**Hand-over note after the visit to a test-rig integrator**

They build driving simulators, and rigs that shake stabilised cameras, antennas and turrets, each for a single customer. They want a six-axis Stewart motion platform as the common base for all these jobs, 40 a year.

What it must do:
- Carry 500 kg with its centre up to 500 mm above the top.
- Move from mid-position, one axis at a time: ±200 mm horizontally, ±160 mm vertically, ±18° in roll, pitch and yaw.
- Reach 0.45 m/s horizontally, 0.35 m/s vertically and 40°/s in rotation.
- Run 10,000 hours, at a quarter of full speed on average. Routine service no more often than every 200 hours, without dismantling.
- Hold the load with the power off. If the control overruns, travel must end against something that needs no power.
- Let a site technician replace a failed drive without cutting a cable.

What it must fit:
- Parked, the top is at most 950 mm high and the machine stands within 1,800 x 1,700 mm.
- The delivery, control cabinet included, weighs at most 500 kg, the limit of their hoist.
- Dry indoor halls with concrete floors, drilled for M12 anchors. Loads are bolted down with M12 screws. An outdoor version will follow, so leave fixing points for weather covers.
- Three-phase 380 V, 6 kW of drive power. Protective bonding to EN 60204-1.

Works cost should stay under €25,000 without the cabinet. We are a machining and fabrication shop. Our mills have three axes and 1 m tables, and this volume pays for jigs and at most one simple die.

**Design reasoning**

**What one leg has to do**

Six equal legs stand in pairs on three floor corners and meet in different pairs under the top. I put the lower joint centres 687 mm out and 107 mm high, and the upper ones 556 mm out. With the top at 897 mm a leg is 827 mm long between joint centres, and I square the joint seats to the legs in that position. Mid-position is 1,020 mm.

Pitch asks most of the stroke. At ±18° the worst leg goes from 42 mm shorter to 243 mm longer than 827. I build in 58 and 275 mm, 333 mm in all.

The payload and a top of about 61 kg weigh 5.5 kN. With the top parked, a leg stands at 49° and carries 5.5/(6 x 0.75) = 1.2 kN if the load is central. Tilt and a high centre of mass raise that to an estimated 2.1 kN.

**Getting the top under 950 mm**

A motor in line with the screw is the simplest leg, with no belt. But the shortest leg is 769 mm. Adding a 143 mm motor and taking away the 34 mm belt case makes 878 mm, and the top then parks at about 960 mm. So I fold the motor beside the screw, 94 mm away, and park at 840 mm.

The belt also gives a ratio. A 1 kW servo motor, 3.18 N m rated and 9.5 N m peak, drives a 10 mm lead screw through 24 and 38 teeth. At 87% efficiency that is 2π x 3.18 x 1.58 x 0.87/0.010 = 2.75 kN rated and 8.2 kN peak. Direct drive would give 1.7 kN, less than the worst leg carries. At 3,500 rpm the leg moves at 0.368 m/s. Six such motors use the 6 kW.

The price is that the brake sits on the motor, ahead of the belt. If a belt breaks, that leg runs unbraked on to its end buffer with up to 2,100 x 0.333 = 700 J, and the buffer is sized for 31 J. So before any machine carries a load, each screw needs a spring-applied brake of its own that also closes if the belt breaks, and it must have held a leg with the belt off. The model that follows has brakes only on the motors and no room for more under the screw's pulley, so the legs must grow; parked height, with 110 mm to spare, and travel must then be worked out again. Still to be settled are the brake's size, for at least 2,100 x 0.010/2π = 3.3 N m at the screw, and what tells it that the belt has gone.

**Joints that tilt far enough**

At the ends of the required moves a lower joint bends up to 16° and an upper one up to 23°. Ordinary rod ends allow about 15°. I use crosses from 27 x 70 universal joint kits, which are cheap and come with sealed needle cups. The forks are ours, turned and milled from 42CrMo4.

A key stops the ball nut from turning, so the rod cannot twist. Two universal joints would then fight each other. A bearing pair in a collar under each upper fork frees the twist, with the same 17 x 40 x 12 angular contact bearings as the screw.

**Inside the cylinder**

The nut is screwed into a steel carrier that slides on two guide rings in a 50 mm bore. The 40 mm rod is stainless tube, hard-chromed, and runs in a bronze bush. A keyway 423 mm long is awkward to cut in a tube, so the barrel is an extruded 6061 profile with the keyway in its section. If no stock profile fits, this is where the one die goes.

Overtravel meets three things in turn. The encoder ends the travel. An inductive sensor switches 1 mm later. Then a 15 mm polyurethane buffer is met, about 3 mm past either end of the travel. I estimate that a buffer stops a leg from full speed with 13 kN. That exceeds the motor's peak, so 13 kN is my load case for everything between floor and top.

**Base and top on a 1 m mill**

A one-piece base would not fit our tables. I make three corners, joined by bent channel beams. Each pedestal is laser-cut plate under a bent 15 mm roof. A solid block would start at more than 20 kg a corner. Both inclined seats are machined after welding, on an angle plate because the mill has three axes. The upper joint blocks are smaller, so I mill those from solid.

The corners are clamped steel on steel, with powder kept off the mating faces. Two 8 mm dowels locate each pedestal on its floor plate, and two more each upper block under its corner plate; they can take the shear. One leg's 13 kN has a horizontal part of about 9 kN, and 9,000/100 mm² is 90 MPa. Both legs of a corner on their buffers make it about 120, and soft steel pins shear at some 240.

For the top, a 20 mm plate of the same outline would weigh 128 kg, all of it lifted by the legs. I weld a ring of 70 x 50 x 5 tube instead. If one tube took that 9 kN alone, 117 mm below its middle, it would see 1.05 kN m/15,300 mm³ = 69 MPa. The upright part of the leg's force and the fatigue of the welds are still to be worked out. The ring is too long for the mill, so its threads are in welded bosses that are drilled in a jig afterwards. Each corner plate has four M12 threads for the load. They lie 50 mm below the ring's top, so a flat load needs spacers.

**Cables, service and assembly**

Each motor has one hybrid cable with an M17 plug. A leg's three sensors plug into a box, and one trunk cable leaves it. Both cables cross the lower joint in free loops between clamps and end at sockets on their own corner. With the top propped, a leg is unplugged, its cable clamps are undone, and it comes off by four M6 screws below and four M5 above. On the leg that carries the top's wires, some cable ties are cut too. The belt can be inspected and tensioned in place, but a new belt means taking the leg off, because the lower fork closes the case under the screw's pulley.

Grease goes in every 250 hours, through a port in the barrel that lines up with a nipple when the leg is 6 mm short of its longest. M4 threads round each belt case wait for the weather covers.

The corners and beams are assembled first, then the joints and legs on the bench. The legs stand in a jig with their rods run in while the finished top is lowered. Each rod is then run out on to its fork and screwed up from below.

**Against the brief**

- Payload of 500 kg: to be tested. The estimated 2.1 kN is within the 2.75 kN rating.
- Travel: met on every axis by the legs as drawn, still to be checked for the longer ones; the legs have 16 mm to spare at the short end and 32 mm at the long end.
- Speed: to be tested under load. At 3,500 rpm, above the motor's rated 3,000 but under its top 5,000, the slowest places give 0.55 m/s horizontally, 0.42 m/s vertically and 46°/s in pitch.
- 10,000 hours: to be tested. A quarter of full speed makes 3,300 km, and the 19 kN screw is good for (19/2.1)³ million turns, or 7,400 km. Bearings and needle cups still need proof.
- Service interval: 250 hours planned, to be tested. The belt's life must be worked out too: if it falls short of 10,000 hours, the lower fork must be changed to let a new belt past.
- Holding without power: missed, because a broken belt lets its leg go until the screws have the brakes named above. With the belts whole it needs 2,100 x 0.010/2π x 24/38 = 2.1 N m at each motor's brake, which is to be tested.
- Overrun: buffers fitted; their force is to be tested, and so are the lower forks under it, where a leaning leg bends an ear with some 430 MPa. The parts list must call for quenched and tempered 42CrMo4, which yields at about 650.
- Drive replacement: met for a leg and its motor, which unplug at one M17 and one M8 plug; the cabinet's servo drives aren't in the model yet, and need plugs as well.
- Parked size: met, at 840 mm high before the screw brakes are added, 1,597 mm wide over the feet and 1,517 mm deep from the front foot to the rear of the top; the limits are 950, 1,800 and 1,700.
- Mass: to be weighed. I allow 410 kg with the cabinet; the machine alone adds up to about 236 kg.
- Fixings: met, with twelve M12 anchors, twelve M12 threads for the load and the M4 threads for weather covers.
- Supply: met, at 380 V and 6 x 1 kW; lifting at 0.35 m/s takes 5.5 x 0.35/0.87 = 2.2 kW.
- Bonding: earth screws on bare metal and serrated washers are provided; continuity is to be tested.
- Cost: not costed; parts and hours must be priced against the €25,000 before release. Six identical legs, joint kits, laser-cut pedestals and stock tube serve it.

design.py (build123d, millimetres) builds the pieces and their assembly, and ends with product, the parts list, where each made piece names the folder of its shop programs. Its other words: bodies: what moves as one, the first standing still; joins: how the copies of a body hold; joints: a tree, each at 0 in the pose drawn; loops: pins that close a linkage; couples: gears, screws, belts and cables; cables: drawn only; order: each copy with the way it comes from, and how far; show: about six seconds of the product at work; carries: the load of its use; yearly: how many are made in a year; spec: the ratings, loads, sizes and flows of such a product; drives: what moves each axis; tools: tool points with their payload. Part 1 of 4:

FILE: design.py
"""Six-axis Stewart motion platform for 500 kg: six folded ball-screw cylinders between three floor corners and a tube frame."""

import math
from collections import namedtuple

from build123d import *


# ---------------------------------------------------------------- layout
# A corner's own axes: r outward from the machine's centre, t across, z up.
FLOOR_CORNERS = (270, 30, 150)
TOP_CORNERS = (210, 330, 90)
FOOT_R, FOOT_T, FOOT_Z = 687, 77, 107  # centres of the lower crosses
HEAD_R, HEAD_T, HEAD_Z = 556, 63, 755  # centres of the upper crosses
RETRACT, EXTEND = 58, 275
NEUTRAL_HEIGHT = 1020  # top of the frame at neutral; it is parked at 840 and rises to 1200

# ---------------------------------------------------------------- fasteners and fits
PITCH = {3: 0.5, 4: 0.7, 5: 0.8, 6: 1, 8: 1.25, 12: 1.75}
TAP_DRILL = {3: 2.5, 4: 3.3, 5: 4.2, 6: 5, 8: 6.8, 12: 10.2}
CLEAR = {3: 3.4, 4: 4.5, 5: 5.5, 6: 6.6, 8: 9}
CAP_HEAD = {3: (5.5, 2.5), 4: (7, 3), 5: (8.5, 4), 6: (10, 5), 8: (13, 6)}  # ISO 4762: head, key
SUNK_HEAD = {6: 13.44, 8: 17.92}  # ISO 10642
DRILL_POINT, REAM_STOCK = 140, 0.15
HOUSING_TAP, COVER_TAP, JACK_TAP, SHAFT_TAP = 10.5, 7, 13, 16  # depths of blind threads
LEAD_IN = 0.5  # chamfer on bores, pilots and shaft ends
PILOT_PLAY = 0.04
FINE, THREAD_DEPTH, THREAD_CHAMFER = 1.5, 0.8, 1.2  # pitch, depth and start of the large threads; short as in any cylinder, they shear at under 20 MPa at peak thrust
RELIEF_L, RELIEF_STEP = 4, 0.3  # groove behind an inside thread
DOWEL_D, DOWEL_L, DOWEL_IN = 4, 8, 5  # clocking pins, and how deep they are pressed
# Two dowels take the shear of each pair of legs into the floor plate, and two through the block plate into the corner plate.
# All these plates are clamped steel on steel: their mating faces and the seats of their screws' heads are kept bare of powder
PLATE_DOWEL_D, SOLE_DOWEL_L, BLOCK_DOWEL_L = 8, 16, 24
DOWEL_TIGHT = 0.02  # the hole that keeps a pin is reamed this much under size

# ---------------------------------------------------------------- floor corners and tie beams
FLOOR_T, SOLE_T = 10, 8
TAB_R, TAB_T = 865, 101
STEP_R, STEP_T = 800, 131
WING_OUT, WING_IN, WING_T = 764, 556, 180
FLOOR_HALF = [(TAB_R, TAB_T), (STEP_R, TAB_T), (STEP_R, STEP_T), (WING_OUT, STEP_T), (WING_OUT, WING_T), (WING_IN, WING_T), (WING_IN, 82), (515, 72)]
SOLE_IN = 613
SOLE_HALF = [*FLOOR_HALF[:3], (700, STEP_T), (SOLE_IN, 82)]
PLATE_CORNER_R = 3
BEVEL_ANGLE, BEVEL_H = 30, 7  # sloped edges of sole and block plates
ANCHOR_D, TAB_ANCHORS = 14, [(848, 80), (848, 0)]  # M12 floor anchors
INNER_ANCHOR = (592, 0)  # between the two legs, where a hammer drill gets at it
SOLE_BOLTS = [(790, 118), (719, 118), (633, 68), (633, 0)]
SOLE_DOWELS = [(715, 70)]  # under the roof
BEAM_AT, BEAM_L, BEAM_W, BEAM_H, BEAM_T, BEAM_BEND_R = 471, 1058, 40, 28, 3, 3
BEAM_SLOPE = 22  # the walls end this much short at the top
BEAM_BOLTS = (482, 512)
BEAM_HOLE_D, BEAM_HOLE_Z, BEAM_HOLES = 6, 18, (-490, 0, 490)
OUTER_PLATE_T, OUTER_PLAY = 10, 1.2  # all round its edge and its lugs, for the scatter of the bent and welded pedestal and for both coats
OUTER_BOLT_T, OUTER_BOLT_ROWS, OUTER_HOLE_D = 82, (11, 35), 10  # across, up from the plate's lower edge, and holes in which the plate floats

# The pedestal is a bent roof, welded on two side plates and two ribs. Its own axes: u outward along the ridge from the seats' centres,
# t across, h up from the ridge; s runs down a slope
ROOF_FROM, ROOF_T, ROOF_BEND_R, FACING, FACING_D = -55, 15, 24, 1, 98  # the seats are faced after welding
OUTER_U, CLEAT_T, SIDE_T, RIB_AT, RIB_NOSE = 50, 10, 8, 28, -42
FINGERS = [(-31, -21), (22, 33), (45, OUTER_U + OUTER_PLATE_T)]  # of a side plate in the roof's eave, along u
SIDE_LUG = (-94, -79)  # of a side plate in the outer plate, along h
GABLE_LUGS, LUG_PROUD = [(21, 32), (73, 86)], 2.5  # of the outer plate in the roof, along s
TENON_AT, TENON_L, TENON_H, FINGER_PLAY = 60, 30, 7, 0.2  # of side plates and ribs in the sole plate

# ---------------------------------------------------------------- top frame
FRAME_TOP, TUBE_W, TUBE_H, TUBE_CORNER = 897, 70, 50, 8
TUBE_WALL, WELD_VENT_D = 5, 4  # stock hollow section 70 x 50 x 5, EN 10219
BOSS_D, BOSS_L, BOSS_GROOVE_D = 16, 16, 22  # of bright bar h9, welded flush into countersunk holes in the tubes' undersides; they carry the M8 threads
FRAME_R, FRAME_T, MITRE = 652, 93, 30  # outer ends of a short side
CORNER_PLATE_T, BLOCK_PLATE_T, CORNER_IN = 12, 8, 495
BLOCK_PLATE_SHOULDER, BLOCK_PLATE_IN_T = 620, 88
BLOCK_BOLTS, FRAME_BOLTS = [(506, 62), (506, 0)], [(634, 68)]
WING_BOLTS = (388, 450)  # from the middle of a long tube
PAYLOAD_HOLES, PAYLOAD_CLEAR = [(565, 42), (530, 62)], 13.5  # M12, with room for the bolts' tips in the block plate: 20 deep in all

# ---------------------------------------------------------------- universal joints
# A yoke with a mate has tapped holes, and others through which the driver reaches the mate's screws
Yoke = namedtuple("Yoke", "height flange_d flange_t neck_d swing_d across pilot_d pilot_l hollow_d hollow_l screw circle angles dowel mate ear_chamfer", defaults=[0])
PILOT_D, PILOT_RECESS, YOKE_DOWEL_R, YOKE_TAP, DRIVER_HOLE_D = 40, 3, 27, {6: 10, 5: 7.5}, 8
CAVITY_R, ABUT_D = 33.5, 33  # the belt case's cavity, and the bore of what bears on a bearing's outer ring
FOOT_YOKE = Yoke(52, 96, 8, 58, 74.5, 71, PILOT_D, 2.5, 0, 0, 6, 85, [22.5 + 45 * k for k in range(8)], (YOKE_DOWEL_R, 0), None)
LEG_YOKE = FOOT_YOKE._replace(pilot_d=2 * CAVITY_R, pilot_l=2, hollow_d=62, hollow_l=2, circle=82, angles=[0, 90, 180, 270], dowel=(29, -29), mate=FOOT_YOKE)
# The top yoke's screws stand between the four ears, where a straight driver reaches them with the joint closed
TOP_YOKE = Yoke(47, 78, 6, 55, 84, 76, PILOT_D, 2.5, 0, 0, 5, 68, [45, 135, 225, 315], (YOKE_DOWEL_R, 0), None)
# The swivel yoke's ears are chamfered, so that they pass the top yoke's throat wherever the six legs stand, even on their buffers
SWIVEL_YOKE = TOP_YOKE._replace(height=53, flange_d=80, pilot_l=7, hollow_d=ABUT_D, hollow_l=11, angles=[0, 90, 180, 270], mate=TOP_YOKE, ear_chamfer=2.5)
EAR_W, EAR_GAP, EAR_STEP = 38, 52, 24
NECK_TOP_D, NECK_LAND, FLARE_R = 66, 4, 10.5
CUP_D, CUP_SPAN, CUP_L, CUP_TIGHT, CUP_GROOVE_D, CLIP_T, CLIP_D = 27, 70, 19, 0.04, 25.2, 1.5, 31  # a standard 27 x 70 cross kit
CROSS_L, JOURNAL_D, CROSS_ARM_D, CROSS_ARM_L, CROSS_BOSS_D, CROSS_BOSS_T, CROSS_BOSS_EDGE = 62, 15, 18, 15.5, 26, 19, 4  # its forged spider

# The joint block has two inclined seats; its ends lie along the ridge from the seats' centres. Milled from solid, without tab seams
BLOCK_HALF, BLOCK_FROM, BLOCK_TO, BLOCK_RIB_AT = 68, -44, 47, 18
BLOCK_SCREWS, BLOCK_DOWELS = [(-5, 18), (40, 18)], [(18, 28)]
RIB_W, BLOCK_TAP = 8, 14
JIG_HOLE_D, JIG_HOLE_L, JIG_HOLE_PITCH = 5, 6, 78  # four tooling holes round each lower flange

# ---------------------------------------------------------------- legs
# A leg's own axes: z along it from the lower cross, x along the pedestal's ridge toward the motor.
COVER_T, COVER_GAP, CASE_H, CASE_W, CASE_END, CASE_CORNER = 3, 0.5, 34, 96, 147, 6
CAVITY_H, CAVITY_CORNER = 29, 5.5
BAY_FROM, BAY_TO, BAY_W = 52, 137, 86  # the motor's end of the cavity
ISLAND_FROM, ISLAND_TO, ISLAND_W, ISLAND_CORNER = 33.5, 47, 43, 5.5  # carries the flange between the belt's runs
COVER_SCREWS = [(45, 41), (142, 22)]
PLUG_HOLE_D = 36
HOOD_FROM, HOOD_PITCH, HOOD_Z, HOOD_END_Z, HOOD_TAP = 6, 54, 24, 30, 4  # M4, three in each side and one in the end, for the outdoor version's motor hood
BELT_PITCH, BELT_W, BELT_TEETH, SCREW_TEETH, MOTOR_TEETH = 5, 20, 69, 38, 24  # HTD 5M
BELT_BACK, BELT_LAND, BELT_TOOTH = 1.17, 0.57, [(0.58, 1.94), (1.07, 1.6), (1.44, 0.97), (1.8, 0)]
PULLEY_W, PULLEY_RIM, PULLEY_RIM_D, PULLEY_LIFT = 23, 1, 42, 3
CAP_HUB_D, CAP_FLOOR, CAP_PLAY = 24, 4.5, 0.1  # the motor pulley's screwed-on flange
MOTOR_X, MOTOR_SLIDE, MOTOR_SLOT = 94.34, 2, 70.2  # the belt's centre distance, the travel each way that tightens it, the pilot's slot
MOTOR_W, MOTOR_L, MOTOR_FLANGE_T, MOTOR_FLAT, END_CAP_L, SEAM = 80, 143, 8, 46, 24, 0.6
MOTOR_PILOT_D, MOTOR_CIRCLE, MOTOR_SHAFT_D, MOTOR_SHAFT_L = 70, 90, 19, 35  # the standard 80 mm servo flange
OUTLET_Y, OUTLET_Z = 10, 131
HYBRID_D, HYBRID_BODY_D, HYBRID_THREAD_L, OUTLET_OUT, OUTLET_DROP = 17, 21, 8, 18, 36  # M17 hybrid connector: the outlet is as large as 400 V asks
BAR_L, BAR_W, BAR_T, BAR_Y, JACK_Y = 75, 15, 9, 27.3, 38  # nut bars under the motor
HOUSING_L, HOUSING_BAND, HOUSING_TOP_D = 56, 14, 65
HOUSING_PILOT_D, HOUSING_PILOT_L, HOUSING_SEAT, HOUSING_SLOT = 64, 7, 16, 12
HOUSING_ANGLES, HOUSING_SINK_D, HOUSING_SINK = (75, 160, 200, 285), 9.5, 8  # these screws keep the case on while the leg is off its joint
BEARING_D, BEARING_OD, BEARING_W = 17, 40, 12  # 7203
BEARING_FROM, SHOULDER_T, LIP_D, LIP_T, RING_D, RING_L, RING_NOSE = 3, 4, 29, 3, 44, 10, 3.5
RING_NOSE_D, RING_RELIEF, RING_PIN_D, RING_PIN_L, RING_PIN_CIRCLE = 39.4, 3, 3, 3, 37.5
LOCKNUT_D, LOCKNUT_T, LOCKNUT_BODY, LOCKNUT_NECK_D = 28, 8.7, 6.5, 24  # GUK M17 x 1; both threads run 2 past its nylon ring
SCREW_D, SCREW_LEAD, SCREW_L, SCREW_END_D, SCREW_TIP_L = 25, 10, 460, 15, 17  # the carrier stays 2 short of the tip sleeve with its buffer squeezed to half
NUT_D, NUT_BODY, NUT_NOSE, UNDERCUT_D, UNDERCUT_L = 43, 49, 16, 37, 4
# A pin spanner holds the nut while the carrier is drawn on with 100 N m, which preloads the thread to twice the peak thrust.
# Two seats are then spotted in its nose through the carrier's tapped holes, and dog-point screws lock it
NUT_PIN_D, NUT_PIN_L, NUT_PIN_CIRCLE, DOG_Z, DOG_ANGLES = 4, 4, 36, 58, (135, 315)
DOG_SCREW_L, DOG_D, DOG_L = 6, 3.5, 1.5  # ISO 4028 M5
SLEEVE_D, SLEEVE_L, SLEEVE_VENT_D, SLEEVE_VENT_CIRCLE = 29.7, 14, 2.5, 23.5
BARREL_D, BARREL_L = 62, 423
BARREL_BORE, BARREL_THREAD_D, BARREL_PILOT_D, BARREL_PILOT_L, BARREL_PLAY, REGISTER_L, RUN_OUT_L, SHOULDER_GAP = 50, 60, 58, 6.5, 0.08, 5, 3, 0.5
PORT_FROM_TOP, VENT_ANGLE, GREASE_ANGLE, LIMIT_ANGLE, BREATHER_L = 26, 90, 180, 270, 3.5  # four ports under the head, from the keyway, which the first one enters
KEY_W, KEY_H, KEY_L, KEY_TIGHT, KEY_Z, KEYWAY_W, KEYWAY_TO, KEYWAY_CORNER = 5, 5.5, 22, 0.04, 25, 5.4, 27.3, 0.4  # the keyway has an extrusion's play
CARRIER_D, CARRIER_L, CARRIER_FLOOR, CARRIER_BORE, CARRIER_FLATS, SKIRT_BORE, CARRIER_VENT_D = 49.4, 70, 66, 26, 46, 43.4, 3
SPIGOT_D, SPIGOT_PILOT_L, SPIGOT_L = 33, 5, 21
GREASE_Z, NIPPLE_D, NIPPLE_L, NIPPLE_TIGHT, GREASE_WAY_D, KEY_FEED_D = 52, 5, 4, 0.09, 2.5, 1  # the nipple lies behind its port with the leg 6 short of its longest
GUIDE_D, GUIDE_W, GUIDES = 47, 10, (2, 38)
# Each buffer is met 3.5 or 2.5 past the end of the travel, and has room to bulge until it is half as high.
# It stops a leg from full speed (31 J) in 6.2 mm, with 13 kN at most
BUFFER_T, LOWER_BUFFER, UPPER_BUFFER, RECESS_LIP_D, RECESS_LIP_L, RECESS_D = 15, (30, 42), (42, 51), 54, 2.5, 58
SWITCH_PAST = 1  # the two limit sensors switch this far past the ends of the travel
LIMIT_D, LIMIT_PITCH, LIMIT_L, LIMIT_GAP, LIMIT_NUT_AF, LIMIT_NUT_T = 5, 0.5, 12, 0.5, 7, 2.5  # they read the carrier through the barrel's wall
LOW_LIMIT_ANGLE, LOW_FLAT_L = 225, 20  # the one for the shortest length stands between two foot screws, and a flat on the carrier's skirt passes under it
ROD_D, ROD_GROUND_D = 40, 39.92  # 40 f7 once it is chromed
ROD_BORE, ROD_L, ROD_TAP, ROD_CORE_L = 30, 469, 23.5, 27  # tube that is sold honed to H8
HEAD_D, HEAD_L = 70, 59
HEAD_SOCKET, HEAD_LAND_D = 21, 41
BUSH_D, BUSH_L, BUSH_FROM, BUSH_TIGHT = 44, 15, 37, 0.08
WIPER_D, WIPER_L, WIPER_LIP, WIPER_TIGHT, WIPER_GRIP = 50, 5, 3, 0.08, 0.25
HEAD_FLAT, HEAD_FLAT_FROM, HEAD_FLAT_L, BRACKET_FROM = 33.5, 20, 22, 21
HEAD_LOCK_Z, HOUSING_LOCK_Z, HOUSING_LOCK_ANGLE = 8, 45, 135  # nylon-tipped set screws on the barrel's threads
LOCK_L, LOCK_TIP_D, LOCK_TIP_L, LOCK_SPOT_D = 5, 2.4, 1.2, 8
BRACKET_T, BRACKET_W, BRACKET_L, BRACKET_FOOT, BRACKET_RISE, BRACKET_ANGLE, BRACKET_BEND_R = 4, 17, 47, 20, 13, 60, 4
BRACKET_CORNER, BRACKET_SCREW_AT, BRACKET_SCREW_PITCH, SENSOR_AT, SENSOR_HOLE_D = 2, 7, 8, 38, 8.2
SENSOR_D, SENSOR_L, SENSOR_TIP, SENSOR_NUT_T = 8, 35, 39, 4
COLLAR_D, COLLAR_L, COLLAR_HOLLOW_D, COLLAR_HOLLOW = 80, 39, 56, 3
COLLAR_SINK_D, COLLAR_SINK = 9, 8
SHIM_T = 1  # peeled from 1.6 until the fork's pilot nips the bearings as its flange seats; the bearings' widths ask for 1 to 1.5
STUD_D, STUD_L, STUD_FLANGE_T, STUD_FLATS, STUD_SHOULDER_D, STUD_SEAT, STUD_THREAD_L = 32, 22, 4, 36, 24, 10, 12
STUD_FLANGE_D, STUD_RELIEF, STUD_TAP, STUD_CORE_L = 39.5, 3, 24, 28
STEM_D, STEM_L, STEM_THREAD_L, STEM_TAP, STEM_NECK_D, STEM_RELIEF = 28, 48, 11, 13, 6, 2.5
MAGNET_D, MAGNET_L, MAGNET_POCKET = 25, 10, 25.1

# ---------------------------------------------------------------- electrics
# Each corner has a bracket with the sockets of its two legs; the front one also takes the inertial sensor's
PANEL_R, PANEL_W, PANEL_H, PANEL_FOOT, PANEL_T, PANEL_BEND_R, PANEL_SCREW = 515, 144, 42, 30, 3, 3, (20, 38)
SOCKET_Z, MOTOR_SOCKET_T, SENSOR_SOCKET_T, SOCKET_PLAY = 25, 54, 23, 0.3
Socket = namedtuple("Socket", "thread_d pitch thread_l flats nut_t body_d body_l")
MOTOR_SOCKET, SENSOR_SOCKET = Socket(20, 1.5, 9, 24, 4, HYBRID_BODY_D, 45), Socket(12, 1, 15, 15, 3, 14, 30)  # M17 hybrid and M12
EARTH_AT, FRAME_EARTH_AT, BARE_D, BARE_DEPTH = (556, 36), (506, 36), 14, 0.5  # earth screws, on spot faces that stay bare
LUG_D, LUG_T, LUG_L, LUG_BARREL_D, EARTH_WASHER = 10, 1.5, 18, 5.6, {5: (10, 0.6), 8: (15, 0.8)}
MOTOR_CABLE_D, THIN_CABLE_D, LEAD_D = 11, 5, 3  # thin: a leg's sensor trunk, the inertial sensor's cable and the frame's earth wire
# A rubber-lined P-clip, 1 smaller than its cable, clamps each end of every loop. A large one also grips three thin cables
Clip = namedtuple("Clip", "name d reach")
LARGE_CLIP, SMALL_CLIP = Clip("Large clip", 10, 13), Clip("Small clip", 4, 11)
CLIP_W, CLIP_BAND, LINER_T, CLIP_HOLE_D, CLIP_TAP = 12, 0.8, 1.5, 5.3, 8
MOTOR_CLIP_AT, TRUNK_CLIP_AT = (110, 10), (22, 23)  # their screws: along and up the belt case's two sides
FLOOR_CLIP_R, MOTOR_CLIP_T, TRUNK_CLIP_T, FRAME_CLIP_TS = 566, 153, 111, (13, 49)  # in the floor plate's wings, and in the corner plate's inner edge
# A leg's three sensors plug into a box on its belt case, and one trunk cable plugs in at the box's end
BOX_X, BOX_L, BOX_W, BOX_T, BOX_PITCH, BOX_SCREW_Z, PLUG_THREAD_L = 111, 60, 20, 14, 12, 6, 6
TIE_W, TIE_T, HEAD_TIE_Z, BARREL_TIE_Z = 4.8, 1.3, 7, 200  # cable ties, drawn tight
HOME_LEAD_ANGLE, FRAME_LEAD_ANGLES, BIGHT_ANGLES = 70, (145, 137), (215, 223)  # where the leads lie under them
IMU_R, IMU_L, IMU_W, IMU_H, IMU_SCREW_T, IMU_LUG_T, PLUG_L = 536, 42, 48, 22, 29, 3, 26

# ---------------------------------------------------------------- places worked out from the sizes
FLOOR_TOP = FLOOR_T + SOLE_T
FRAME_BOTTOM = FRAME_TOP - TUBE_H
BLOCK_BASE = FRAME_BOTTOM - CORNER_PLATE_T - BLOCK_PLATE_T
BLOCK_DOWEL_OUT = (BLOCK_DOWEL_L - BLOCK_PLATE_T) / 2
BEVEL_W = BEVEL_H / math.tan(math.radians(BEVEL_ANGLE))


def turned(x, y, angle):
    c, s = math.cos(math.radians(angle)), math.sin(math.radians(angle))
    return x * c - y * s, x * s + y * c


def both_sides(points):
    """Points and their mirror images across the corner's centre line, in order round the outline."""
    return [*points, *((x, -y) for x, y in reversed(points) if y)]


def between(xs, ys, grow=0):
    """The corners of a rectangle."""
    (x0, x1), (y0, y1) = sorted(xs), sorted(ys)
    return [(x0 - grow, y0 - grow), (x1 + grow, y0 - grow), (x1 + grow, y1 + grow), (x0 - grow, y1 + grow)]


def on_circle(d, angles, x=0):
    return [(x + turned(d / 2, 0, a)[0], turned(d / 2, 0, a)[1]) for a in angles]


def radial(angle, r, z):
    """On a round piece, z pointing outward."""
    return Rot(0, 0, angle) * Pos(r, 0, z) * Rot(0, 90, 0)


def side_t(r):
    """Half the frame's outer width at r."""
    return FRAME_T + (FRAME_R - r) * math.tan(math.radians(MITRE))


def joint_plane(centre, way, corner):
    """At a cross: z along the leg, x outward along the ridge that the corner's two seats share."""
    ridge = way.cross(Vector(*turned(0, 1, corner))).normalized()
    return Plane(centre, ridge if ridge.dot(Vector(*turned(1, 0, corner))) > 0 else -ridge, way)


PAIRS = [(corner, side) for corner in FLOOR_CORNERS for side in (-1, 1)]
FEET = [Vector(*turned(FOOT_R, side * FOOT_T, corner), FOOT_Z) for corner, side in PAIRS]
HEADS = [Vector(*turned(HEAD_R, -side * HEAD_T, corner + 60 * side), HEAD_Z) for corner, side in PAIRS]
LEG_L = (HEADS[0] - FEET[0]).length
LOWER = [joint_plane(f, (h - f).normalized(), corner) for f, h, (corner, side) in zip(FEET, HEADS, PAIRS)]
UPPER = [joint_plane(h, (f - h).normalized(), corner + 60 * side) for f, h, (corner, side) in zip(FEET, HEADS, PAIRS)]
FLOORS, TOPS = [Rot(0, 0, a) for a in FLOOR_CORNERS], [Rot(0, 0, a) for a in TOP_CORNERS]
FLIP, CROSSED = Rot(180, 0, 0), Rot(0, 0, 90) * Rot(180, 0, 0)
PEDESTAL_AT, JOINT_BLOCK_AT = Pos(FOOT_R, 0, FLOOR_TOP), Pos(HEAD_R, 0, BLOCK_BASE) * FLIP
LONG_AT, LONG_HALF = turned(FRAME_R, FRAME_T, -60)[0] - TUBE_W / 2, -turned(FRAME_R, FRAME_T, -60)[1]
FLOOR_BEAM_BOLTS = [turned(BEAM_AT, -x, 60) for x in BEAM_BOLTS]
CORNER_WING_BOLTS = [turned(LONG_AT, -x, 60) for x in WING_BOLTS]
PANEL_SCREWS = both_sides([PANEL_SCREW])
FLOOR_M5 = [*both_sides([EARTH_AT, (FLOOR_CLIP_R, MOTOR_CLIP_T), (FLOOR_CLIP_R, TRUNK_CLIP_T)]), *((PANEL_R + r, t) for r, t in PANEL_SCREWS)]
SOCKET_HOLES = [*((MOTOR_SOCKET, side * MOTOR_SOCKET_T) for side in (-1, 1)), *((SENSOR_SOCKET, side * SENSOR_SOCKET_T) for side in (-1, 0, 1))]
MOTOR_SCREWS = on_circle(MOTOR_CIRCLE, (45, 135, 225, 315))
HOUSING_SCREWS, CASE_DOWEL = on_circle(LEG_YOKE.circle, HOUSING_ANGLES), LEG_YOKE.dowel[::-1]
SEAT_SCREWS, FOOT_SCREWS, TOP_SCREWS, COLLAR_SCREWS = [on_circle(yoke.circle, yoke.angles) for yoke in (FOOT_YOKE, LEG_YOKE, TOP_YOKE, SWIVEL_YOKE)]
JIG_HOLES = [(x * JIG_HOLE_PITCH / 2, y * JIG_HOLE_PITCH / 2) for x, y in ((1, 1), (-1, 1), (-1, -1), (1, -1))]
BAR_HOLES = [(x, y - BAR_Y - BAR_W / 2) for x, y in MOTOR_SCREWS[:2]]
BOX_PORTS, BOX_SCREWS = [(k - 1.5) * BOX_PITCH for k in range(4)], [(side * BOX_PITCH, BOX_SCREW_Z) for side in (-1, 1)]
WALL_HOLES = [(5, -1, *MOTOR_CLIP_AT), (5, 1, *TRUNK_CLIP_AT), *((4, 1, BOX_X + x, z) for x, z in BOX_SCREWS)]  # in the belt case: thread, side, along, up
WALL_HOLES += [(4, side, HOOD_FROM + k * HOOD_PITCH, HOOD_Z) for side in (-1, 1) for k in (1, 2)]
HOOD_HOLES = [*(Plane((HOOD_FROM, side * CASE_W / 2, HOOD_Z), z_dir=(0, side, 0)) for side in (-1, 1)), Plane((CASE_END, 0, HOOD_END_Z), z_dir=(1, 0, 0))]  # the blind ones
BAR_JACK_Y = JACK_Y - BAR_Y - BAR_W / 2

CUP_AT = CUP_SPAN / 2 - CUP_L
CASE_Z = LEG_YOKE.height
HOUSING_Z = CASE_Z + CASE_H
PULLEY_Z = CASE_Z + PULLEY_LIFT
BEARING_TO = BEARING_FROM + 2 * BEARING_W
SCREW_Z = HOUSING_Z + BEARING_TO
BARREL_Z = SCREW_Z + SHOULDER_T
HOUSING_SOCKET = HOUSING_Z + HOUSING_L - BARREL_Z
PORT_Z = BARREL_Z + BARREL_L - PORT_FROM_TOP
HEAD_AT = BARREL_Z + BARREL_L - HEAD_SOCKET
LOCK_AT = BARREL_THREAD_D / 2 + LOCK_L
CAP_RISE = PULLEY_Z - HOUSING_Z + MOTOR_SHAFT_L - CAP_PLAY
COLLAR_SEAT = COLLAR_L - SWIVEL_YOKE.pilot_l - SHIM_T - 2 * BEARING_W
COLLAR_Z = LEG_L - SWIVEL_YOKE.height - COLLAR_L
STUD_Z = COLLAR_Z + COLLAR_SEAT - STUD_SEAT
STUD_TOP = STUD_SEAT + 2 * BEARING_W - 1 + STUD_THREAD_L
ROD_Z = STUD_Z - ROD_L
NUT_Z = ROD_Z - CARRIER_L
FLATS_FROM = GUIDES[1] + GUIDE_W
LIMIT_Z = round(NUT_Z + GUIDES[1] + EXTEND + SWITCH_PAST, 1)
LOW_LIMIT_Z = round(NUT_Z + LOW_FLAT_L - RETRACT - SWITCH_PAST, 1)
VENT_PORTS, LIMIT_PORTS = [(a, PORT_Z) for a in (0, VENT_ANGLE, GREASE_ANGLE)], [(LOW_LIMIT_ANGLE, LOW_LIMIT_Z), (LIMIT_ANGLE, LIMIT_Z)]


def seats(place, crosses, yoke):
    """The two seats under a pair of crosses, in the coordinates of the piece at that place."""
    return [Plane(place.inverse() * cross.location * Pos(0, 0, -yoke.height)) for cross in crosses]


def end_plane(seat, along):
    """Square to the ridge, so far from the seat's centre: its origin on the ridge, x across, z outward."""
    return Plane(seat.origin + seat.x_dir * along - seat.y_dir * (seat.origin.Y / seat.y_dir.Y), (0, 1, 0), seat.x_dir)


BLOCK_SEATS, FOOT_SEATS = seats(TOPS[1] * JOINT_BLOCK_AT, UPPER[1:3], TOP_YOKE), seats(FLOORS[0] * PEDESTAL_AT, LOWER[:2], FOOT_YOKE)
RIDGE = Plane(end_plane(FOOT_SEATS[0], 0).origin, FOOT_SEATS[0].x_dir, end_plane(FOOT_SEATS[0], 0).y_dir)
ROOF_SEATS = [Plane(RIDGE.location.inverse() * seat.location) for seat in FOOT_SEATS]
RISE, SLOPE = RIDGE.x_dir.get_angle(Vector(1, 0, 0)), RIDGE.z_dir.get_angle(FOOT_SEATS[0].z_dir)
SIN_SLOPE, COS_SLOPE, UNDER = math.sin(math.radians(SLOPE)), math.cos(math.radians(SLOPE)), FACING - ROOF_T
BEND_END = (ROOF_BEND_R - UNDER) * SIN_SLOPE / COS_SLOPE  # s where a slope begins
EAVE, NOTCH = [(t - FACING * SIN_SLOPE) / COS_SLOPE for t in (TAB_T, TAB_T - SIDE_T - FINGER_PLAY)]  # s of the roof's edge, and of its notches
EAVE_TOP, EAVE_UNDER = [turned(EAVE, n, -SLOPE)[1] for n in (FACING, UNDER)]


def roof_h(t, n):
    """The height at t of a plane n above the seats."""
    return (n - t * SIN_SLOPE) / COS_SLOPE


def sole_h(u):
    return -(RIDGE.origin.Z + u * RIDGE.x_dir.Z) / RIDGE.z_dir.Z


def from_sole(r, z):
    """(u, h) of a point that is given from the pedestal's place on the sole plate."""
    return turned(r - RIDGE.origin.X, z - RIDGE.origin.Z, -RISE)


OUTER_FOOT = sole_h(OUTER_U) + OUTER_PLAY
OUTER_BOLTS = [(t, OUTER_FOOT + row) for t in (-OUTER_BOLT_T, 0, OUTER_BOLT_T) for row in OUTER_BOLT_ROWS]
SIDE_AT, TENON_ENDS = TAB_T - SIDE_T / 2, (TENON_AT - TENON_L / 2, TENON_AT + TENON_L / 2)
TENON = [from_sole(r, z) for r, z in between(TENON_ENDS, (-TENON_H, 1))]
MORTISES = [between([FOOT_R + r for r in TENON_ENDS], (side * t - thickness / 2, side * t + thickness / 2), FINGER_PLAY) for t, thickness in ((SIDE_AT, SIDE_T), (RIB_AT, RIB_W)) for side in (-1, 1)]


# ---------------------------------------------------------------- holes
class BlindHole(BasePartObject):
    """A hole of diameter d down from the workplane, on a drilled core that ends in the drill's point."""

    def __init__(self, d, depth, core=None, core_depth=None):
        core, core_depth = core or d, core_depth or depth
        tip = core_depth + core / 2 / math.tan(math.radians(DRILL_POINT / 2))
        corners = dict.fromkeys([(0, 0), (d / 2, 0), (d / 2, depth), (core / 2, depth), (core / 2, core_depth), (0, tip)])
        super().__init__(Solid.revolve(Face(Wire.make_polygon([(r, 0, -z) for r, z in corners])), 360, Axis.Z), mode=Mode.SUBTRACT)


class TappedHole(BlindHole):
    def __init__(self, size, depth):
        super().__init__(size, depth, TAP_DRILL[size], depth + 2 * PITCH[size])


class DowelHole(BlindHole):
    def __init__(self, d, depth, tight=0):
        super().__init__(d - tight, depth, d - REAM_STOCK, depth + 1)


def section(points):
    """Half the section of a turned piece, (radius, z); a third number chamfers that corner."""
    corners = []
    for before, here, after in zip([points[-1], *points], points, [*points[1:], points[0]]):
        at = Vector(here[0], 0, here[1])
        corners += [at + (Vector(p[0], 0, p[1]) - at).normalized() * here[2] for p in (before, after)] if len(here) == 3 else [at]
    return Face(Wire.make_polygon(corners))


# ---------------------------------------------------------------- base
def make_floor_plate():
    with BuildPart() as plate:
        with BuildSketch() as outline:
            Polygon(*both_sides(FLOOR_HALF), align=None)
            fillet(outline.vertices(), PLATE_CORNER_R)
        extrude(amount=FLOOR_T)
        with Locations(*both_sides([*TAB_ANCHORS, INNER_ANCHOR])):
            Hole(ANCHOR_D / 2)
        with Locations(*both_sides(FLOOR_BEAM_BOLTS + SOLE_BOLTS)):  # M8
            Hole(8 / 2)
        with Locations(*both_sides(SOLE_DOWELS)):
            Hole((PLATE_DOWEL_D - DOWEL_TIGHT) / 2)
        with Locations(*FLOOR_M5):
            Hole(5 / 2)
        with Locations((0, 0, FLOOR_T)), Locations(*both_sides([EARTH_AT])):
            Hole(BARE_D / 2, BARE_DEPTH)
    return plate.part


def bevel_wedge(start, end, top):
    """What the sloped edge from start to end takes off a plate that lies to its left."""
    a, b = Vector(*start, top), Vector(*end, top)
    way = (b - a).normalized()
    inward, down = Vector(-way.Y, way.X) * BEVEL_W, Vector(0, 0, -BEVEL_H)
    back = a - way * 2 * BEVEL_W
    return Solid.extrude(Face(Wire.make_polygon([back + inward, back - inward, back - inward + down * 2])), b - a + way * 4 * BEVEL_W)


def make_sole_plate():
    with BuildPart() as plate:
        with BuildSketch() as outline:
            Polygon(*both_sides(SOLE_HALF), align=None)
            fillet(outline.vertices(), PLATE_CORNER_R)
        extrude(amount=SOLE_T)
        add(bevel_wedge(*both_sides(SOLE_HALF[-1:]), SOLE_T), mode=Mode.SUBTRACT)
        with Locations(*both_sides(TAB_ANCHORS)):
            Hole(ANCHOR_D / 2)
        with Locations(*both_sides(SOLE_BOLTS)):
            Hole(CLEAR[8] / 2)
        with Locations(*both_sides(SOLE_DOWELS)):
            Hole(PLATE_DOWEL_D / 2)
        with BuildSketch():
            for corners in MORTISES:
                Polygon(*corners, align=None)
        extrude(amount=SOLE_T, mode=Mode.SUBTRACT)
    return plate.part


def yoke_seat(yoke):
    """Pilot recess, screw holes and dowel hole for a yoke."""
    Hole(PILOT_D / 2, PILOT_RECESS)
    Cone(PILOT_D / 2 - LEAD_IN, PILOT_D / 2 + LEAD_IN, 2 * LEAD_IN, align=(Align.CENTER, Align.CENTER, Align.MAX), mode=Mode.SUBTRACT)
    with Locations(*on_circle(yoke.circle, yoke.angles)):
        TappedHole(yoke.screw, YOKE_TAP[yoke.screw])
    with Locations(yoke.dowel):
        DowelHole(DOWEL_D, DOWEL_L - DOWEL_IN + 1)


def roof_slope():
    """One slope of the roof, as (u, s); its inner corner is cut to stand on the sole plate."""
    end, corner = OUTER_U + OUTER_PLATE_T, (sole_h(0) - EAVE_UNDER) / math.tan(math.radians(RISE))
    with BuildSketch() as slope:
        Polygon((ROOF_FROM, BEND_END), (end, BEND_END), (end, EAVE), (corner, EAVE), (ROOF_FROM, (UNDER * COS_SLOPE - sole_h(ROOF_FROM)) / SIN_SLOPE), align=None)
        for finger in FINGERS:
            Polygon(*between(finger, (NOTCH + FINGER_PLAY, EAVE), FINGER_PLAY), align=None, mode=Mode.SUBTRACT)
        for lug in GABLE_LUGS:
            Polygon(*between((OUTER_U, end), lug, OUTER_PLAY), align=None, mode=Mode.SUBTRACT)
    return slope.sketch


def make_pedestal():
    """The roof, with a seat on each slope."""
    slope = Plane(Rot(-SLOPE, 0, 0) * Pos(0, 0, UNDER)) * roof_slope()
    with BuildPart() as roof:
        with BuildSketch(Plane.YZ.offset(ROOF_FROM)):  # half the bend
            centre = (0, roof_h(0, UNDER - ROOF_BEND_R))
            with Locations(centre):
                Circle(ROOF_BEND_R + ROOF_T)
                Circle(ROOF_BEND_R, mode=Mode.SUBTRACT)
            Polygon(centre, turned(BEND_END, ROOF_T, -SLOPE), (0, ROOF_T), align=None, mode=Mode.INTERSECT)
        extrude(amount=OUTER_U + OUTER_PLATE_T - ROOF_FROM)
        extrude(slope, ROOF_T)
        mirror(about=Plane.XZ)
        with Locations(*ROOF_SEATS):
            Cylinder(FACING_D / 2, 2 * FACING, align=(Align.CENTER, Align.CENTER, Align.MIN), mode=Mode.SUBTRACT)
            yoke_seat(FOOT_YOKE)
            with Locations(*[(x, y, FACING) for x, y in JIG_HOLES]):
                BlindHole(JIG_HOLE_D, JIG_HOLE_L)
    return roof.part


def make_pedestal_side():
    start = FINGERS[0][0]
    with BuildPart() as side:
        with BuildSketch():
            Polygon((start, sole_h(start)), (OUTER_U, sole_h(OUTER_U)), (OUTER_U, EAVE_UNDER), (start, EAVE_UNDER), align=None)
            for finger in FINGERS:
                Polygon(*between(finger, (EAVE_UNDER, EAVE_TOP)), align=None)
            Polygon(*between((OUTER_U, OUTER_U + OUTER_PLATE_T), SIDE_LUG), align=None)
            Polygon(*TENON, align=None)
        extrude(amount=SIDE_T)
    return side.part


def make_pedestal_rib():
    """Props the roof under a seat; its nose stands before the roof's inner edge."""
    end, (top, under) = OUTER_U - CLEAT_T, [roof_h(RIB_AT + RIB_W / 2, n) for n in (FACING, UNDER)]
    nose_z = RIDGE.from_local_coords((ROOF_FROM, 0, top)).Z
    with BuildPart() as rib:
        with BuildSketch():
            Polygon(from_sole(RIB_NOSE, 0), (end, sole_h(end)), (end, under), (ROOF_FROM, under), (ROOF_FROM, top), from_sole(RIB_NOSE, nose_z), align=None)
            Polygon(*TENON, align=None)
        extrude(amount=RIB_W)
    return rib.part


def make_pedestal_cleat():
    """Ties side plates and ribs together, and takes the outer plate's screws."""
    half = TAB_T - SIDE_T
    with BuildPart() as cleat:
        with BuildSketch():
            Polygon(*between((-half, half), (sole_h(OUTER_U - CLEAT_T), EAVE_UNDER)), align=None)
        extrude(amount=CLEAT_T)
        with Locations(*OUTER_BOLTS):  # M8
            Hole(8 / 2)
    return cleat.part


def make_outer_plate():
    """The pedestal's end wall. Its lugs stand free in the roof's notches; its screws draw it on to the cleat, which braces the pedestal against racking."""
    under, inside = UNDER - OUTER_PLAY, TAB_T - SIDE_T
    with BuildPart() as plate:
        with BuildSketch() as outline:
            Polygon((0, roof_h(0, under)), (-TAB_T, roof_h(TAB_T, under)), (-TAB_T, OUTER_FOOT), (TAB_T, OUTER_FOOT), (TAB_T, roof_h(TAB_T, under)), align=None)
            fillet(outline.vertices().group_by(Axis.Y)[-1], ROOF_BEND_R)
            fillet(outline.vertices().group_by(Axis.Y)[0], PLATE_CORNER_R)
            for side in (-1, 1):
                for start, end in GABLE_LUGS:
                    Polygon(*[turned(s, n, -side * SLOPE) for s, n in between((side * start, side * end), (under - 1, FACING + LUG_PROUD))], align=None)
                for finger in (SIDE_LUG, (EAVE_UNDER, EAVE_TOP)):
                    Polygon(*between((side * inside, side * TAB_T), finger, OUTER_PLAY), align=None, mode=Mode.SUBTRACT)
        extrude(amount=OUTER_PLATE_T)
        with Locations(*OUTER_BOLTS):
            Hole(OUTER_HOLE_D / 2)
    return plate.part


def make_tie_beam():
    """A channel, open on top."""
    bend = BEAM_BEND_R + BEAM_T
    with BuildPart() as beam:
        with BuildSketch(Plane.YZ):
            RectangleRounded(BEAM_W, 3 * BEAM_H, bend, align=(Align.CENTER, Align.MIN))
            with Locations((0, BEAM_T)):
                RectangleRounded(BEAM_W - 2 * BEAM_T, 3 * BEAM_H, BEAM_BEND_R, align=(Align.CENTER, Align.MIN), mode=Mode.SUBTRACT)
        extrude(amount=BEAM_L / 2, both=True)
        with BuildSketch(Plane.XZ):
            half = [(BEAM_L / 2, 0), (BEAM_L / 2, bend), (BEAM_L / 2 - BEAM_SLOPE, BEAM_H)]
            Polygon(*half, *((-x, z) for x, z in reversed(half)), align=None)
            with Locations(*[(x, BEAM_HOLE_Z) for x in BEAM_HOLES]):
                Circle(BEAM_HOLE_D / 2, mode=Mode.SUBTRACT)
        extrude(amount=BEAM_W, both=True, mode=Mode.INTERSECT)
        with Locations(*[(side * x, 0) for side in (-1, 1) for x in BEAM_BOLTS]):
            Hole(CLEAR[8] / 2)
    return beam.part


# ---------------------------------------------------------------- top frame
def frame_tube(half, holes, vented=False):
    """A mitred tube along y, its outer side toward +x, with holes for the bosses in its underside."""
    with BuildPart() as tube:
        with BuildSketch(Plane.XZ):
            RectangleRounded(TUBE_W, TUBE_H, TUBE_CORNER)
            RectangleRounded(TUBE_W - 2 * TUBE_WALL, TUBE_H - 2 * TUBE_WALL, TUBE_CORNER - TUBE_WALL, mode=Mode.SUBTRACT)
        extrude(amount=half, both=True)
        for side in (-1, 1):
            split(bisect_by=Plane((TUBE_W / 2, side * half, 0), z_dir=(*turned(0, side, side * MITRE), 0)), keep=Keep.BOTTOM)
        with Locations(Pos(0, 0, -TUBE_H / 2) * FLIP), Locations(*holes):
            CounterSinkHole(BOSS_D / 2, BOSS_GROOVE_D / 2, TUBE_WALL + 1, 90)
        if vented:  # the closed ring breathes while it is welded
            with Locations(Pos(0, 0, -TUBE_H / 2) * FLIP):
                Hole(WELD_VENT_D / 2, TUBE_WALL + 1)
    return tube.part


LONG_HOLES = both_sides([(0, y) for y in WING_BOLTS])
SHORT_HOLES = both_sides([(r - FRAME_R + TUBE_W / 2, t) for r, t in FRAME_BOLTS])
CORNER_HALF = [(FRAME_R, FRAME_T), (CORNER_IN, side_t(CORNER_IN))]
BLOCK_PLATE_HALF = [(FRAME_R, FRAME_T), (BLOCK_PLATE_SHOULDER, side_t(BLOCK_PLATE_SHOULDER)), (CORNER_IN, BLOCK_PLATE_IN_T)]
BLOCK_PLATE_BEVELS = [both_sides(BLOCK_PLATE_HALF)[1:3], both_sides(BLOCK_PLATE_HALF)[3:5]]


def make_long_tube():
    return frame_tube(LONG_HALF, LONG_HOLES)


def make_short_tube():
    return frame_tube(FRAME_T, SHORT_HOLES, vented=True)


def make_frame_boss():
    with BuildPart() as boss:
        Cylinder(BOSS_D / 2, BOSS_L, align=(Align.CENTER, Align.CENTER, Align.MIN))
        Hole(8 / 2)  # M8
    return boss.part


def make_corner_plate():
    with BuildPart() as plate:
        with BuildSketch() as outline:
            Polygon(*both_sides(CORNER_HALF), align=None)
            fillet(outline.vertices(), PLATE_CORNER_R)
        extrude(amount=CORNER_PLATE_T)
        with Locations(FLIP), Locations(*both_sides(CORNER_WING_BOLTS)):
            CounterSinkHole(CLEAR[8] / 2, SUNK_HEAD[8] / 2, CORNER_PLATE_T, 90)
        with Locations(*both_sides(FRAME_BOLTS)):
            Hole(CLEAR[8] / 2)
        with Locations((HEAD_R, 0)), Locations(*both_sides(BLOCK_DOWELS)):
            Hole(PLATE_DOWEL_D / 2)
        for size, places in ((8, BLOCK_BOLTS), (12, PAYLOAD_HOLES), (4, [(IMU_R, IMU_SCREW_T)])):  # tapped through
            with Locations(*both_sides(places)):
                Hole(size / 2)
        with Locations((*FRAME_EARTH_AT, CORNER_PLATE_T)):  # M5
            CounterBoreHole(5 / 2, BARE_D / 2, BARE_DEPTH)
        with Locations(*[Pos(CORNER_IN, t, CORNER_PLATE_T / 2) * Rot(0, -90, 0) for t in FRAME_CLIP_TS]):
            TappedHole(5, CLIP_TAP)
    return plate.part


def make_block_plate():
    """Built as it is machined; it hangs the other way up."""
    with BuildPart() as plate:
        with BuildSketch() as outline:
            Polygon(*both_sides(BLOCK_PLATE_HALF), align=None)
            fillet(outline.vertices(), PLATE_CORNER_R)
        extrude(amount=BLOCK_PLATE_T)
        for start, end in BLOCK_PLATE_BEVELS:
            add(bevel_wedge(start, end, BLOCK_PLATE_T), mode=Mode.SUBTRACT)
        with Locations(*both_sides(FRAME_BOLTS + BLOCK_BOLTS)):
            Hole(CLEAR[8] / 2)
        with Locations(*both_sides(PAYLOAD_HOLES)):
            Hole(PAYLOAD_CLEAR / 2)
        with Locations(Pos(HEAD_R, 0, 0) * FLIP), Locations(*both_sides(BLOCK_SCREWS)):
            CounterSinkHole(CLEAR[8] / 2, SUNK_HEAD[8] / 2, BLOCK_PLATE_T, 90)
        with Locations((HEAD_R, 0)), Locations(*both_sides(BLOCK_DOWELS)):
            Hole((PLATE_DOWEL_D - DOWEL_TIGHT) / 2)
    return plate.part


def make_joint_block():
    """A gabled block: each slope seats a yoke, and two ribs prop the overhanging inner end."""
    inner, outer = end_plane(BLOCK_SEATS[0], BLOCK_FROM), end_plane(BLOCK_SEATS[0], BLOCK_TO)
    with BuildPart() as block:
        with Locations((inner.origin.X, 0)):
            Box(4 * BLOCK_TO, 2 * BLOCK_HALF, outer.origin.Z + 1, align=(Align.MIN, Align.CENTER, Align.MIN))
        for face in (*BLOCK_SEATS, outer):
            split(bisect_by=face, keep=Keep.BOTTOM)
        with BuildSketch(inner):
            Rectangle(3 * BLOCK_HALF, 3 * BLOCK_HALF)
            with GridLocations(2 * BLOCK_RIB_AT, 0, 2, 1):
                Rectangle(RIB_W, 3 * BLOCK_HALF, mode=Mode.SUBTRACT)
        extrude(amount=BLOCK_FROM, mode=Mode.SUBTRACT)
        with Locations(*BLOCK_SEATS):
            yoke_seat(TOP_YOKE)
        with Locations(FLIP):
            with Locations(*both_sides(BLOCK_SCREWS)):
                TappedHole(8, BLOCK_TAP)
            with Locations(*both_sides(BLOCK_DOWELS)):
                DowelHole(PLATE_DOWEL_D, BLOCK_DOWEL_OUT + 0.5)
    return block.part


# ---------------------------------------------------------------- universal joints
def ear_rim(size):
    """What a chamfer takes off an ear whose flat lies on z = 0, with its root toward +x."""
    edge = section([(EAR_W / 2 - size - 1, 1), (EAR_W / 2 + 1, -size - 1), (EAR_W / 2 + 1, 1)])
    with BuildPart() as waste:
        revolve(Rot(0, 0, 90) * edge, Axis.Z, 180)
        for angle in (90, 270):
            extrude(Rot(0, 0, angle) * edge, EAR_STEP + 1, dir=(1, 0, 0))
    return waste.part

def fork(yoke):
    """A flanged fork about the centre of its cross, its ears along x."""
    back, top = -yoke.height, yoke.flange_t - yoke.height
    tip, pilot, flange = EAR_W / 2 + 1, (yoke.pilot_d - PILOT_PLAY) / 2, yoke.flange_d / 2
    rim = ear_rim(yoke.ear_chamfer) if yoke.ear_chamfer else None
    with BuildPart() as part:
        revolve(section([(0, back - yoke.pilot_l), (pilot, back - yoke.pilot_l, LEAD_IN), (pilot, back), (flange, back, LEAD_IN), (flange, top),
                         (yoke.neck_d / 2, top), (yoke.neck_d / 2, top + NECK_LAND), (NECK_TOP_D / 2, -EAR_STEP),
                         (yoke.swing_d / 2, -EAR_STEP), (yoke.swing_d / 2, tip), (0, tip)]), Axis.Z)
        with BuildSketch(Plane.XZ.offset(-flange * 1.2)):  # throat
            with Locations((0, top + 0.5)):
                SlotOverall(3 * EAR_GAP, EAR_GAP, rotation=90, align=(Align.MIN, Align.CENTER))
        extrude(amount=flange * 2.4, mode=Mode.SUBTRACT)
        with BuildSketch(Plane.YZ) as waste:  # round ears that flare into the neck
            with Locations((0, top + 1)):
                Rectangle(4 * flange, 3 * flange, align=(Align.CENTER, Align.MIN))
            Circle(EAR_W / 2, mode=Mode.SUBTRACT)
            Rectangle(EAR_W, yoke.height, align=(Align.CENTER, Align.MAX), mode=Mode.SUBTRACT)
            fillet(waste.vertices().group_by(Axis.Y)[0].sort_by(Axis.X)[1:3], FLARE_R)
        extrude(amount=2 * flange, both=True, mode=Mode.SUBTRACT)
        with Locations(*[Rot(0, 0, a) * Pos(yoke.across / 2, 0, 0) * Rot(0, 90, 0) for a in (0, 180)]):  # flats and cup seats
            Box(2 * EAR_STEP + 2, 2 * EAR_W, EAR_W, align=(Align.CENTER, Align.CENTER, Align.MIN), mode=Mode.SUBTRACT)
            CounterSinkHole(CUP_D / 2, CUP_D / 2 + LEAD_IN, yoke.across / 2, 90)
            if yoke.ear_chamfer:
                add(rim, mode=Mode.SUBTRACT)
        with Locations(Pos(0, 0, back) * FLIP):
            with Locations(*on_circle(yoke.circle, yoke.angles)):
                Hole((yoke.screw if yoke.mate else CLEAR[yoke.screw]) / 2, yoke.flange_t)
            with Locations((yoke.dowel[0], -yoke.dowel[1])):
                DowelHole(DOWEL_D, DOWEL_IN, DOWEL_TIGHT)
            if yoke.mate:
                with Locations(*on_circle(yoke.mate.circle, yoke.mate.angles)):
                    Hole(DRIVER_HOLE_D / 2, yoke.flange_t)
                with Locations((0, 0, yoke.pilot_l)):  # room for a pulley or a locknut
                    Hole(yoke.hollow_d / 2, yoke.hollow_l)
    return part.part


def make_foot_yoke():
    return fork(FOOT_YOKE)


def make_leg_yoke():
    """Closes the belt case under the screw's pulley, and takes the leg's thrust straight from the case's walls."""
    return fork(LEG_YOKE)


def make_swivel_yoke():
    """The rim of its pilot clamps the swivel's bearings."""
    return fork(SWIVEL_YOKE)


def make_top_yoke():
    return fork(TOP_YOKE)


def make_cross():
    """The kit's one-piece spider; it is tilted into each pair of ears before the cups go in."""
    arm, journal, boss, half = CROSS_ARM_D / 2, JOURNAL_D / 2, CROSS_BOSS_D / 2, CROSS_BOSS_T / 2
    with BuildPart() as cross:
        revolve(section([(0, -half), (boss, -half, CROSS_BOSS_EDGE), (boss, half, CROSS_BOSS_EDGE), (0, half)]), Axis.Z)
        for angle in (0, 90, 180, 270):
            place = Plane(Rot(0, 0, angle) * Rot(0, 90, 0))
            revolve(place * section([(0, 0), (arm, 0), (arm, CROSS_ARM_L, LEAD_IN), (journal, CROSS_ARM_L), (journal, CROSS_L / 2, 1), (0, CROSS_L / 2)]), Axis((0, 0, 0), place.z_dir))
    return cross.part


def make_needle_cup():
    groove, floor, bore = EAR_GAP / 2 - CUP_AT, CROSS_L / 2 - CUP_AT + 0.05, JOURNAL_D / 2 + 0.015
    out = (CUP_D + CUP_TIGHT) / 2
    with BuildPart() as cup:
        revolve(section([(bore, 0, 0.3), (out, 0, 0.3), (out, groove - CLIP_T), (CUP_GROOVE_D / 2, groove - CLIP_T), (CUP_GROOVE_D / 2, groove),
                         (out, groove), (out, CUP_L, 0.4), (0, CUP_L), (0, floor), (bore, floor)]), Axis.Z)
    return cup.part


def make_cup_clip():
    """A crescent ring, open toward +x."""
    with BuildPart() as clip:
        with BuildSketch():
            Circle(CLIP_D / 2)
            Circle(CUP_GROOVE_D / 2, mode=Mode.SUBTRACT)
            with Locations((CUP_GROOVE_D / 5, 0)):
                Rectangle(CLIP_D, 2 * CLIP_D, align=(Align.MIN, Align.CENTER), mode=Mode.SUBTRACT)
        extrude(amount=CLIP_T)
    return clip.part


# ---------------------------------------------------------------- belt drive
def case_outline():
    with BuildSketch() as outline:
        Circle(CASE_W / 2)
        Rectangle(CASE_END, CASE_W, align=(Align.MIN, Align.CENTER))
        fillet(outline.vertices().group_by(Axis.X)[-1], CASE_CORNER)
    return outline.sketch


def case_cavity():
    with BuildSketch() as cavity:
        Circle(CAVITY_R)
        Rectangle(BAY_TO, 2 * CAVITY_R, align=(Align.MIN, Align.CENTER))
        with Locations((BAY_FROM, 0)):
            Rectangle(BAY_TO - BAY_FROM, BAY_W, align=(Align.MIN, Align.CENTER))
        fillet([v for v in cavity.vertices() if abs(v.Y) > BAY_W / 2 - 1], CAVITY_CORNER)
        with Locations((ISLAND_FROM, 0)):
            RectangleRounded(ISLAND_TO - ISLAND_FROM, ISLAND_W, ISLAND_CORNER, align=(Align.MIN, Align.CENTER), mode=Mode.SUBTRACT)
    return cavity.sketch


def make_belt_case():
    outline, cavity = case_outline(), case_cavity()
    with BuildPart() as case:
        extrude(outline, CASE_H)
        extrude(cavity, CAVITY_H, mode=Mode.SUBTRACT)
        with Locations((0, 0, CASE_H)):
            CounterSinkHole(HOUSING_PILOT_D / 2, HOUSING_PILOT_D / 2 + LEAD_IN, CASE_H, 90)
        with BuildSketch(Plane.XY.offset(CAVITY_H)), Locations((MOTOR_X, 0)):  # the motor slides to tighten the belt
            SlotCenterToCenter(2 * MOTOR_SLIDE, MOTOR_SLOT)
            with Locations(*MOTOR_SCREWS):
                SlotCenterToCenter(2 * MOTOR_SLIDE, CLEAR[5])
        extrude(amount=CASE_H, mode=Mode.SUBTRACT)
        with Locations(*FOOT_SCREWS):
            Hole(CLEAR[6] / 2)
        with Locations(FLIP):
            with Locations(*both_sides(COVER_SCREWS)):
                TappedHole(4, COVER_TAP)
            with Locations(*HOUSING_SCREWS):
                CounterBoreHole(CLEAR[5] / 2, HOUSING_SINK_D / 2, HOUSING_SINK)
            with Locations((CASE_DOWEL[0], -CASE_DOWEL[1])):
                DowelHole(DOWEL_D, DOWEL_L - DOWEL_IN + 1)
        with Locations(*[Pos(CASE_END, side * JACK_Y, CAVITY_H - BAR_T / 2) * Rot(0, 90, 0) for side in (-1, 1)]):
            Hole(CLEAR[4] / 2, 2 * (CASE_END - BAY_TO))
        for size, side, x, z in WALL_HOLES:  # tapped through, for the clips, the sensor box and the hood
            with Locations(Pos(x, side * CASE_W / 2, z) * Rot(-90 * side, 0, 0)):
                Hole(size / 2, CASE_W / 2 - CAVITY_R + 1)
        with Locations(*HOOD_HOLES):
            TappedHole(4, HOOD_TAP)
    return case.part


def make_case_cover():
    """Lies beside the leg yoke and carries no load: it comes off on the machine, to look at the belt and gauge its tension."""
    with BuildPart() as cover:
        with BuildSketch() as outline:
            with Locations((CASE_W / 3, 0)):
                Rectangle(CASE_END - CASE_W / 3, CASE_W, align=(Align.MIN, Align.CENTER))
            fillet(outline.vertices().group_by(Axis.X)[-1], CASE_CORNER)
            Circle(LEG_YOKE.flange_d / 2 + COVER_GAP, mode=Mode.SUBTRACT)
        extrude(amount=COVER_T)
        with Locations((MOTOR_X, 0)):
            Hole(PLUG_HOLE_D / 2)
        with Locations(*both_sides(COVER_SCREWS)):
            Hole(CLEAR[4] / 2)
    return cover.part


def make_nut_bar():
    """Takes two of the motor's screws; a jack screw draws it along to tighten the belt."""
    with BuildPart() as bar:
        Box(BAR_L, BAR_W, BAR_T)
        with Locations(*BAR_HOLES):  # M5
            Hole(5 / 2)
        with Locations(Pos(BAR_L / 2, BAR_JACK_Y, 0) * Rot(0, 90, 0)):
            TappedHole(4, JACK_TAP)
    return bar.part


def make_shaft_plug():
    hole = PLUG_HOLE_D / 2
    with BuildPart() as plug:
        revolve(section([(0, -5), (hole + 5, -5, 2.5), (hole + 5, 0), (hole, 0), (hole, COVER_T), (hole + 0.4, COVER_T), (hole - 0.3, COVER_T + 1.1),
                         (hole - 1.2, COVER_T + 1.1), (hole - 1.2, -3.5), (0, -3.5)]), Axis.Z)
    return plug.part


def make_servo_motor():
    half, flat = MOTOR_W / 2, MOTOR_FLAT / 2
    with BuildPart() as motor:
        with BuildSketch():
            RectangleRounded(MOTOR_W, MOTOR_W, 5)
        extrude(amount=MOTOR_FLANGE_T)
        with BuildSketch(Plane.XY.offset(MOTOR_FLANGE_T)) as body:
            Polygon(*[turned(half, y, a) for a in (0, 90, 180, 270) for y in (-flat, flat)], align=None)
            fillet(body.vertices(), 8)
            with Locations(*MOTOR_SCREWS):  # ways for the screws and their driver
                Circle(4.6, mode=Mode.SUBTRACT)
        extrude(amount=MOTOR_L - MOTOR_FLANGE_T)
        with BuildSketch(Plane.XY.offset(MOTOR_L - END_CAP_L)):  # the end cap's seam
            Rectangle(2 * MOTOR_W, 2 * MOTOR_W)
            Polygon(*[turned(half - SEAM, y, a) for a in (0, 90, 180, 270) for y in (SEAM - flat, flat - SEAM)], align=None, mode=Mode.SUBTRACT)
        extrude(amount=SEAM, mode=Mode.SUBTRACT)
        Cylinder(MOTOR_PILOT_D / 2, 3, align=(Align.CENTER, Align.CENTER, Align.MAX))
        with Locations(*MOTOR_SCREWS):
            Hole(CLEAR[5] / 2, MOTOR_FLANGE_T)
        with Locations(Pos(half, OUTLET_Y, OUTLET_Z) * Rot(0, 90, 0)):  # socket
            Cylinder(HYBRID_D / 2, HYBRID_THREAD_L, align=(Align.CENTER, Align.CENTER, Align.MIN))
        revolve(section([(0, -3), (10.03, -3), (10.03, 14), (21, 14), (21, 84), (10.03, 84), (10.03, 125), (0, 125)]), Axis.Z, mode=Mode.SUBTRACT)
    return motor.part


def key_plane(shaft_d, key, z):
    """The floor of the seat for a DIN 6885 key, toward +x."""
    return Plane((shaft_d / 2 - key / 2 - 0.5, 0, z), (0, 0, 1), (1, 0, 0))


def make_motor_rotor():
    with BuildPart() as rotor:
        revolve(section([(0, -MOTOR_SHAFT_L), (MOTOR_SHAFT_D / 2, -MOTOR_SHAFT_L, LEAD_IN), (MOTOR_SHAFT_D / 2, -3), (10, -3), (10, 14.05), (20.5, 14.05),
                         (20.5, 83.95), (10, 83.95), (10, 124.9), (0, 124.9)]), Axis.Z)
        with BuildSketch(key_plane(MOTOR_SHAFT_D, 6, PULLEY_Z + PULLEY_W / 2 - HOUSING_Z)):
            SlotOverall(20, 6)
        extrude(amount=6, mode=Mode.SUBTRACT)
        with Locations(Pos(0, 0, -MOTOR_SHAFT_L) * FLIP):  # centre hole, DIN 332 DR M6
            TappedHole(6, SHAFT_TAP)
    return rotor.part


def make_motor_plug():
    """An angled M17 hybrid plug for power, brake and encoder; its cable leaves toward -z."""
    body, grip = HYBRID_BODY_D / 2, HYBRID_BODY_D / 2 - 1.5
    with BuildPart() as plug:
        revolve(Rot(0, 90, 0) * section([(HYBRID_D / 2, 0), (body, 0, LEAD_IN), (body, OUTLET_OUT + body, 3), (0, OUTLET_OUT + body), (0, HYBRID_THREAD_L), (HYBRID_D / 2, HYBRID_THREAD_L)]), Axis.X)
        revolve(Pos(OUTLET_OUT, 0) * section([(0, -OUTLET_DROP), (grip, -OUTLET_DROP, 2), (grip, 0), (0, 0)]), Axis((OUTLET_OUT, 0, 0), (0, 0, 1)))
    return plug.part


def pitch_r(teeth):
    return teeth * BELT_PITCH / (2 * math.pi)


BELT_LEAN = math.asin((pitch_r(SCREW_TEETH) - pitch_r(MOTOR_TEETH)) / MOTOR_X)
BELT_RUN = MOTOR_X * math.cos(BELT_LEAN)
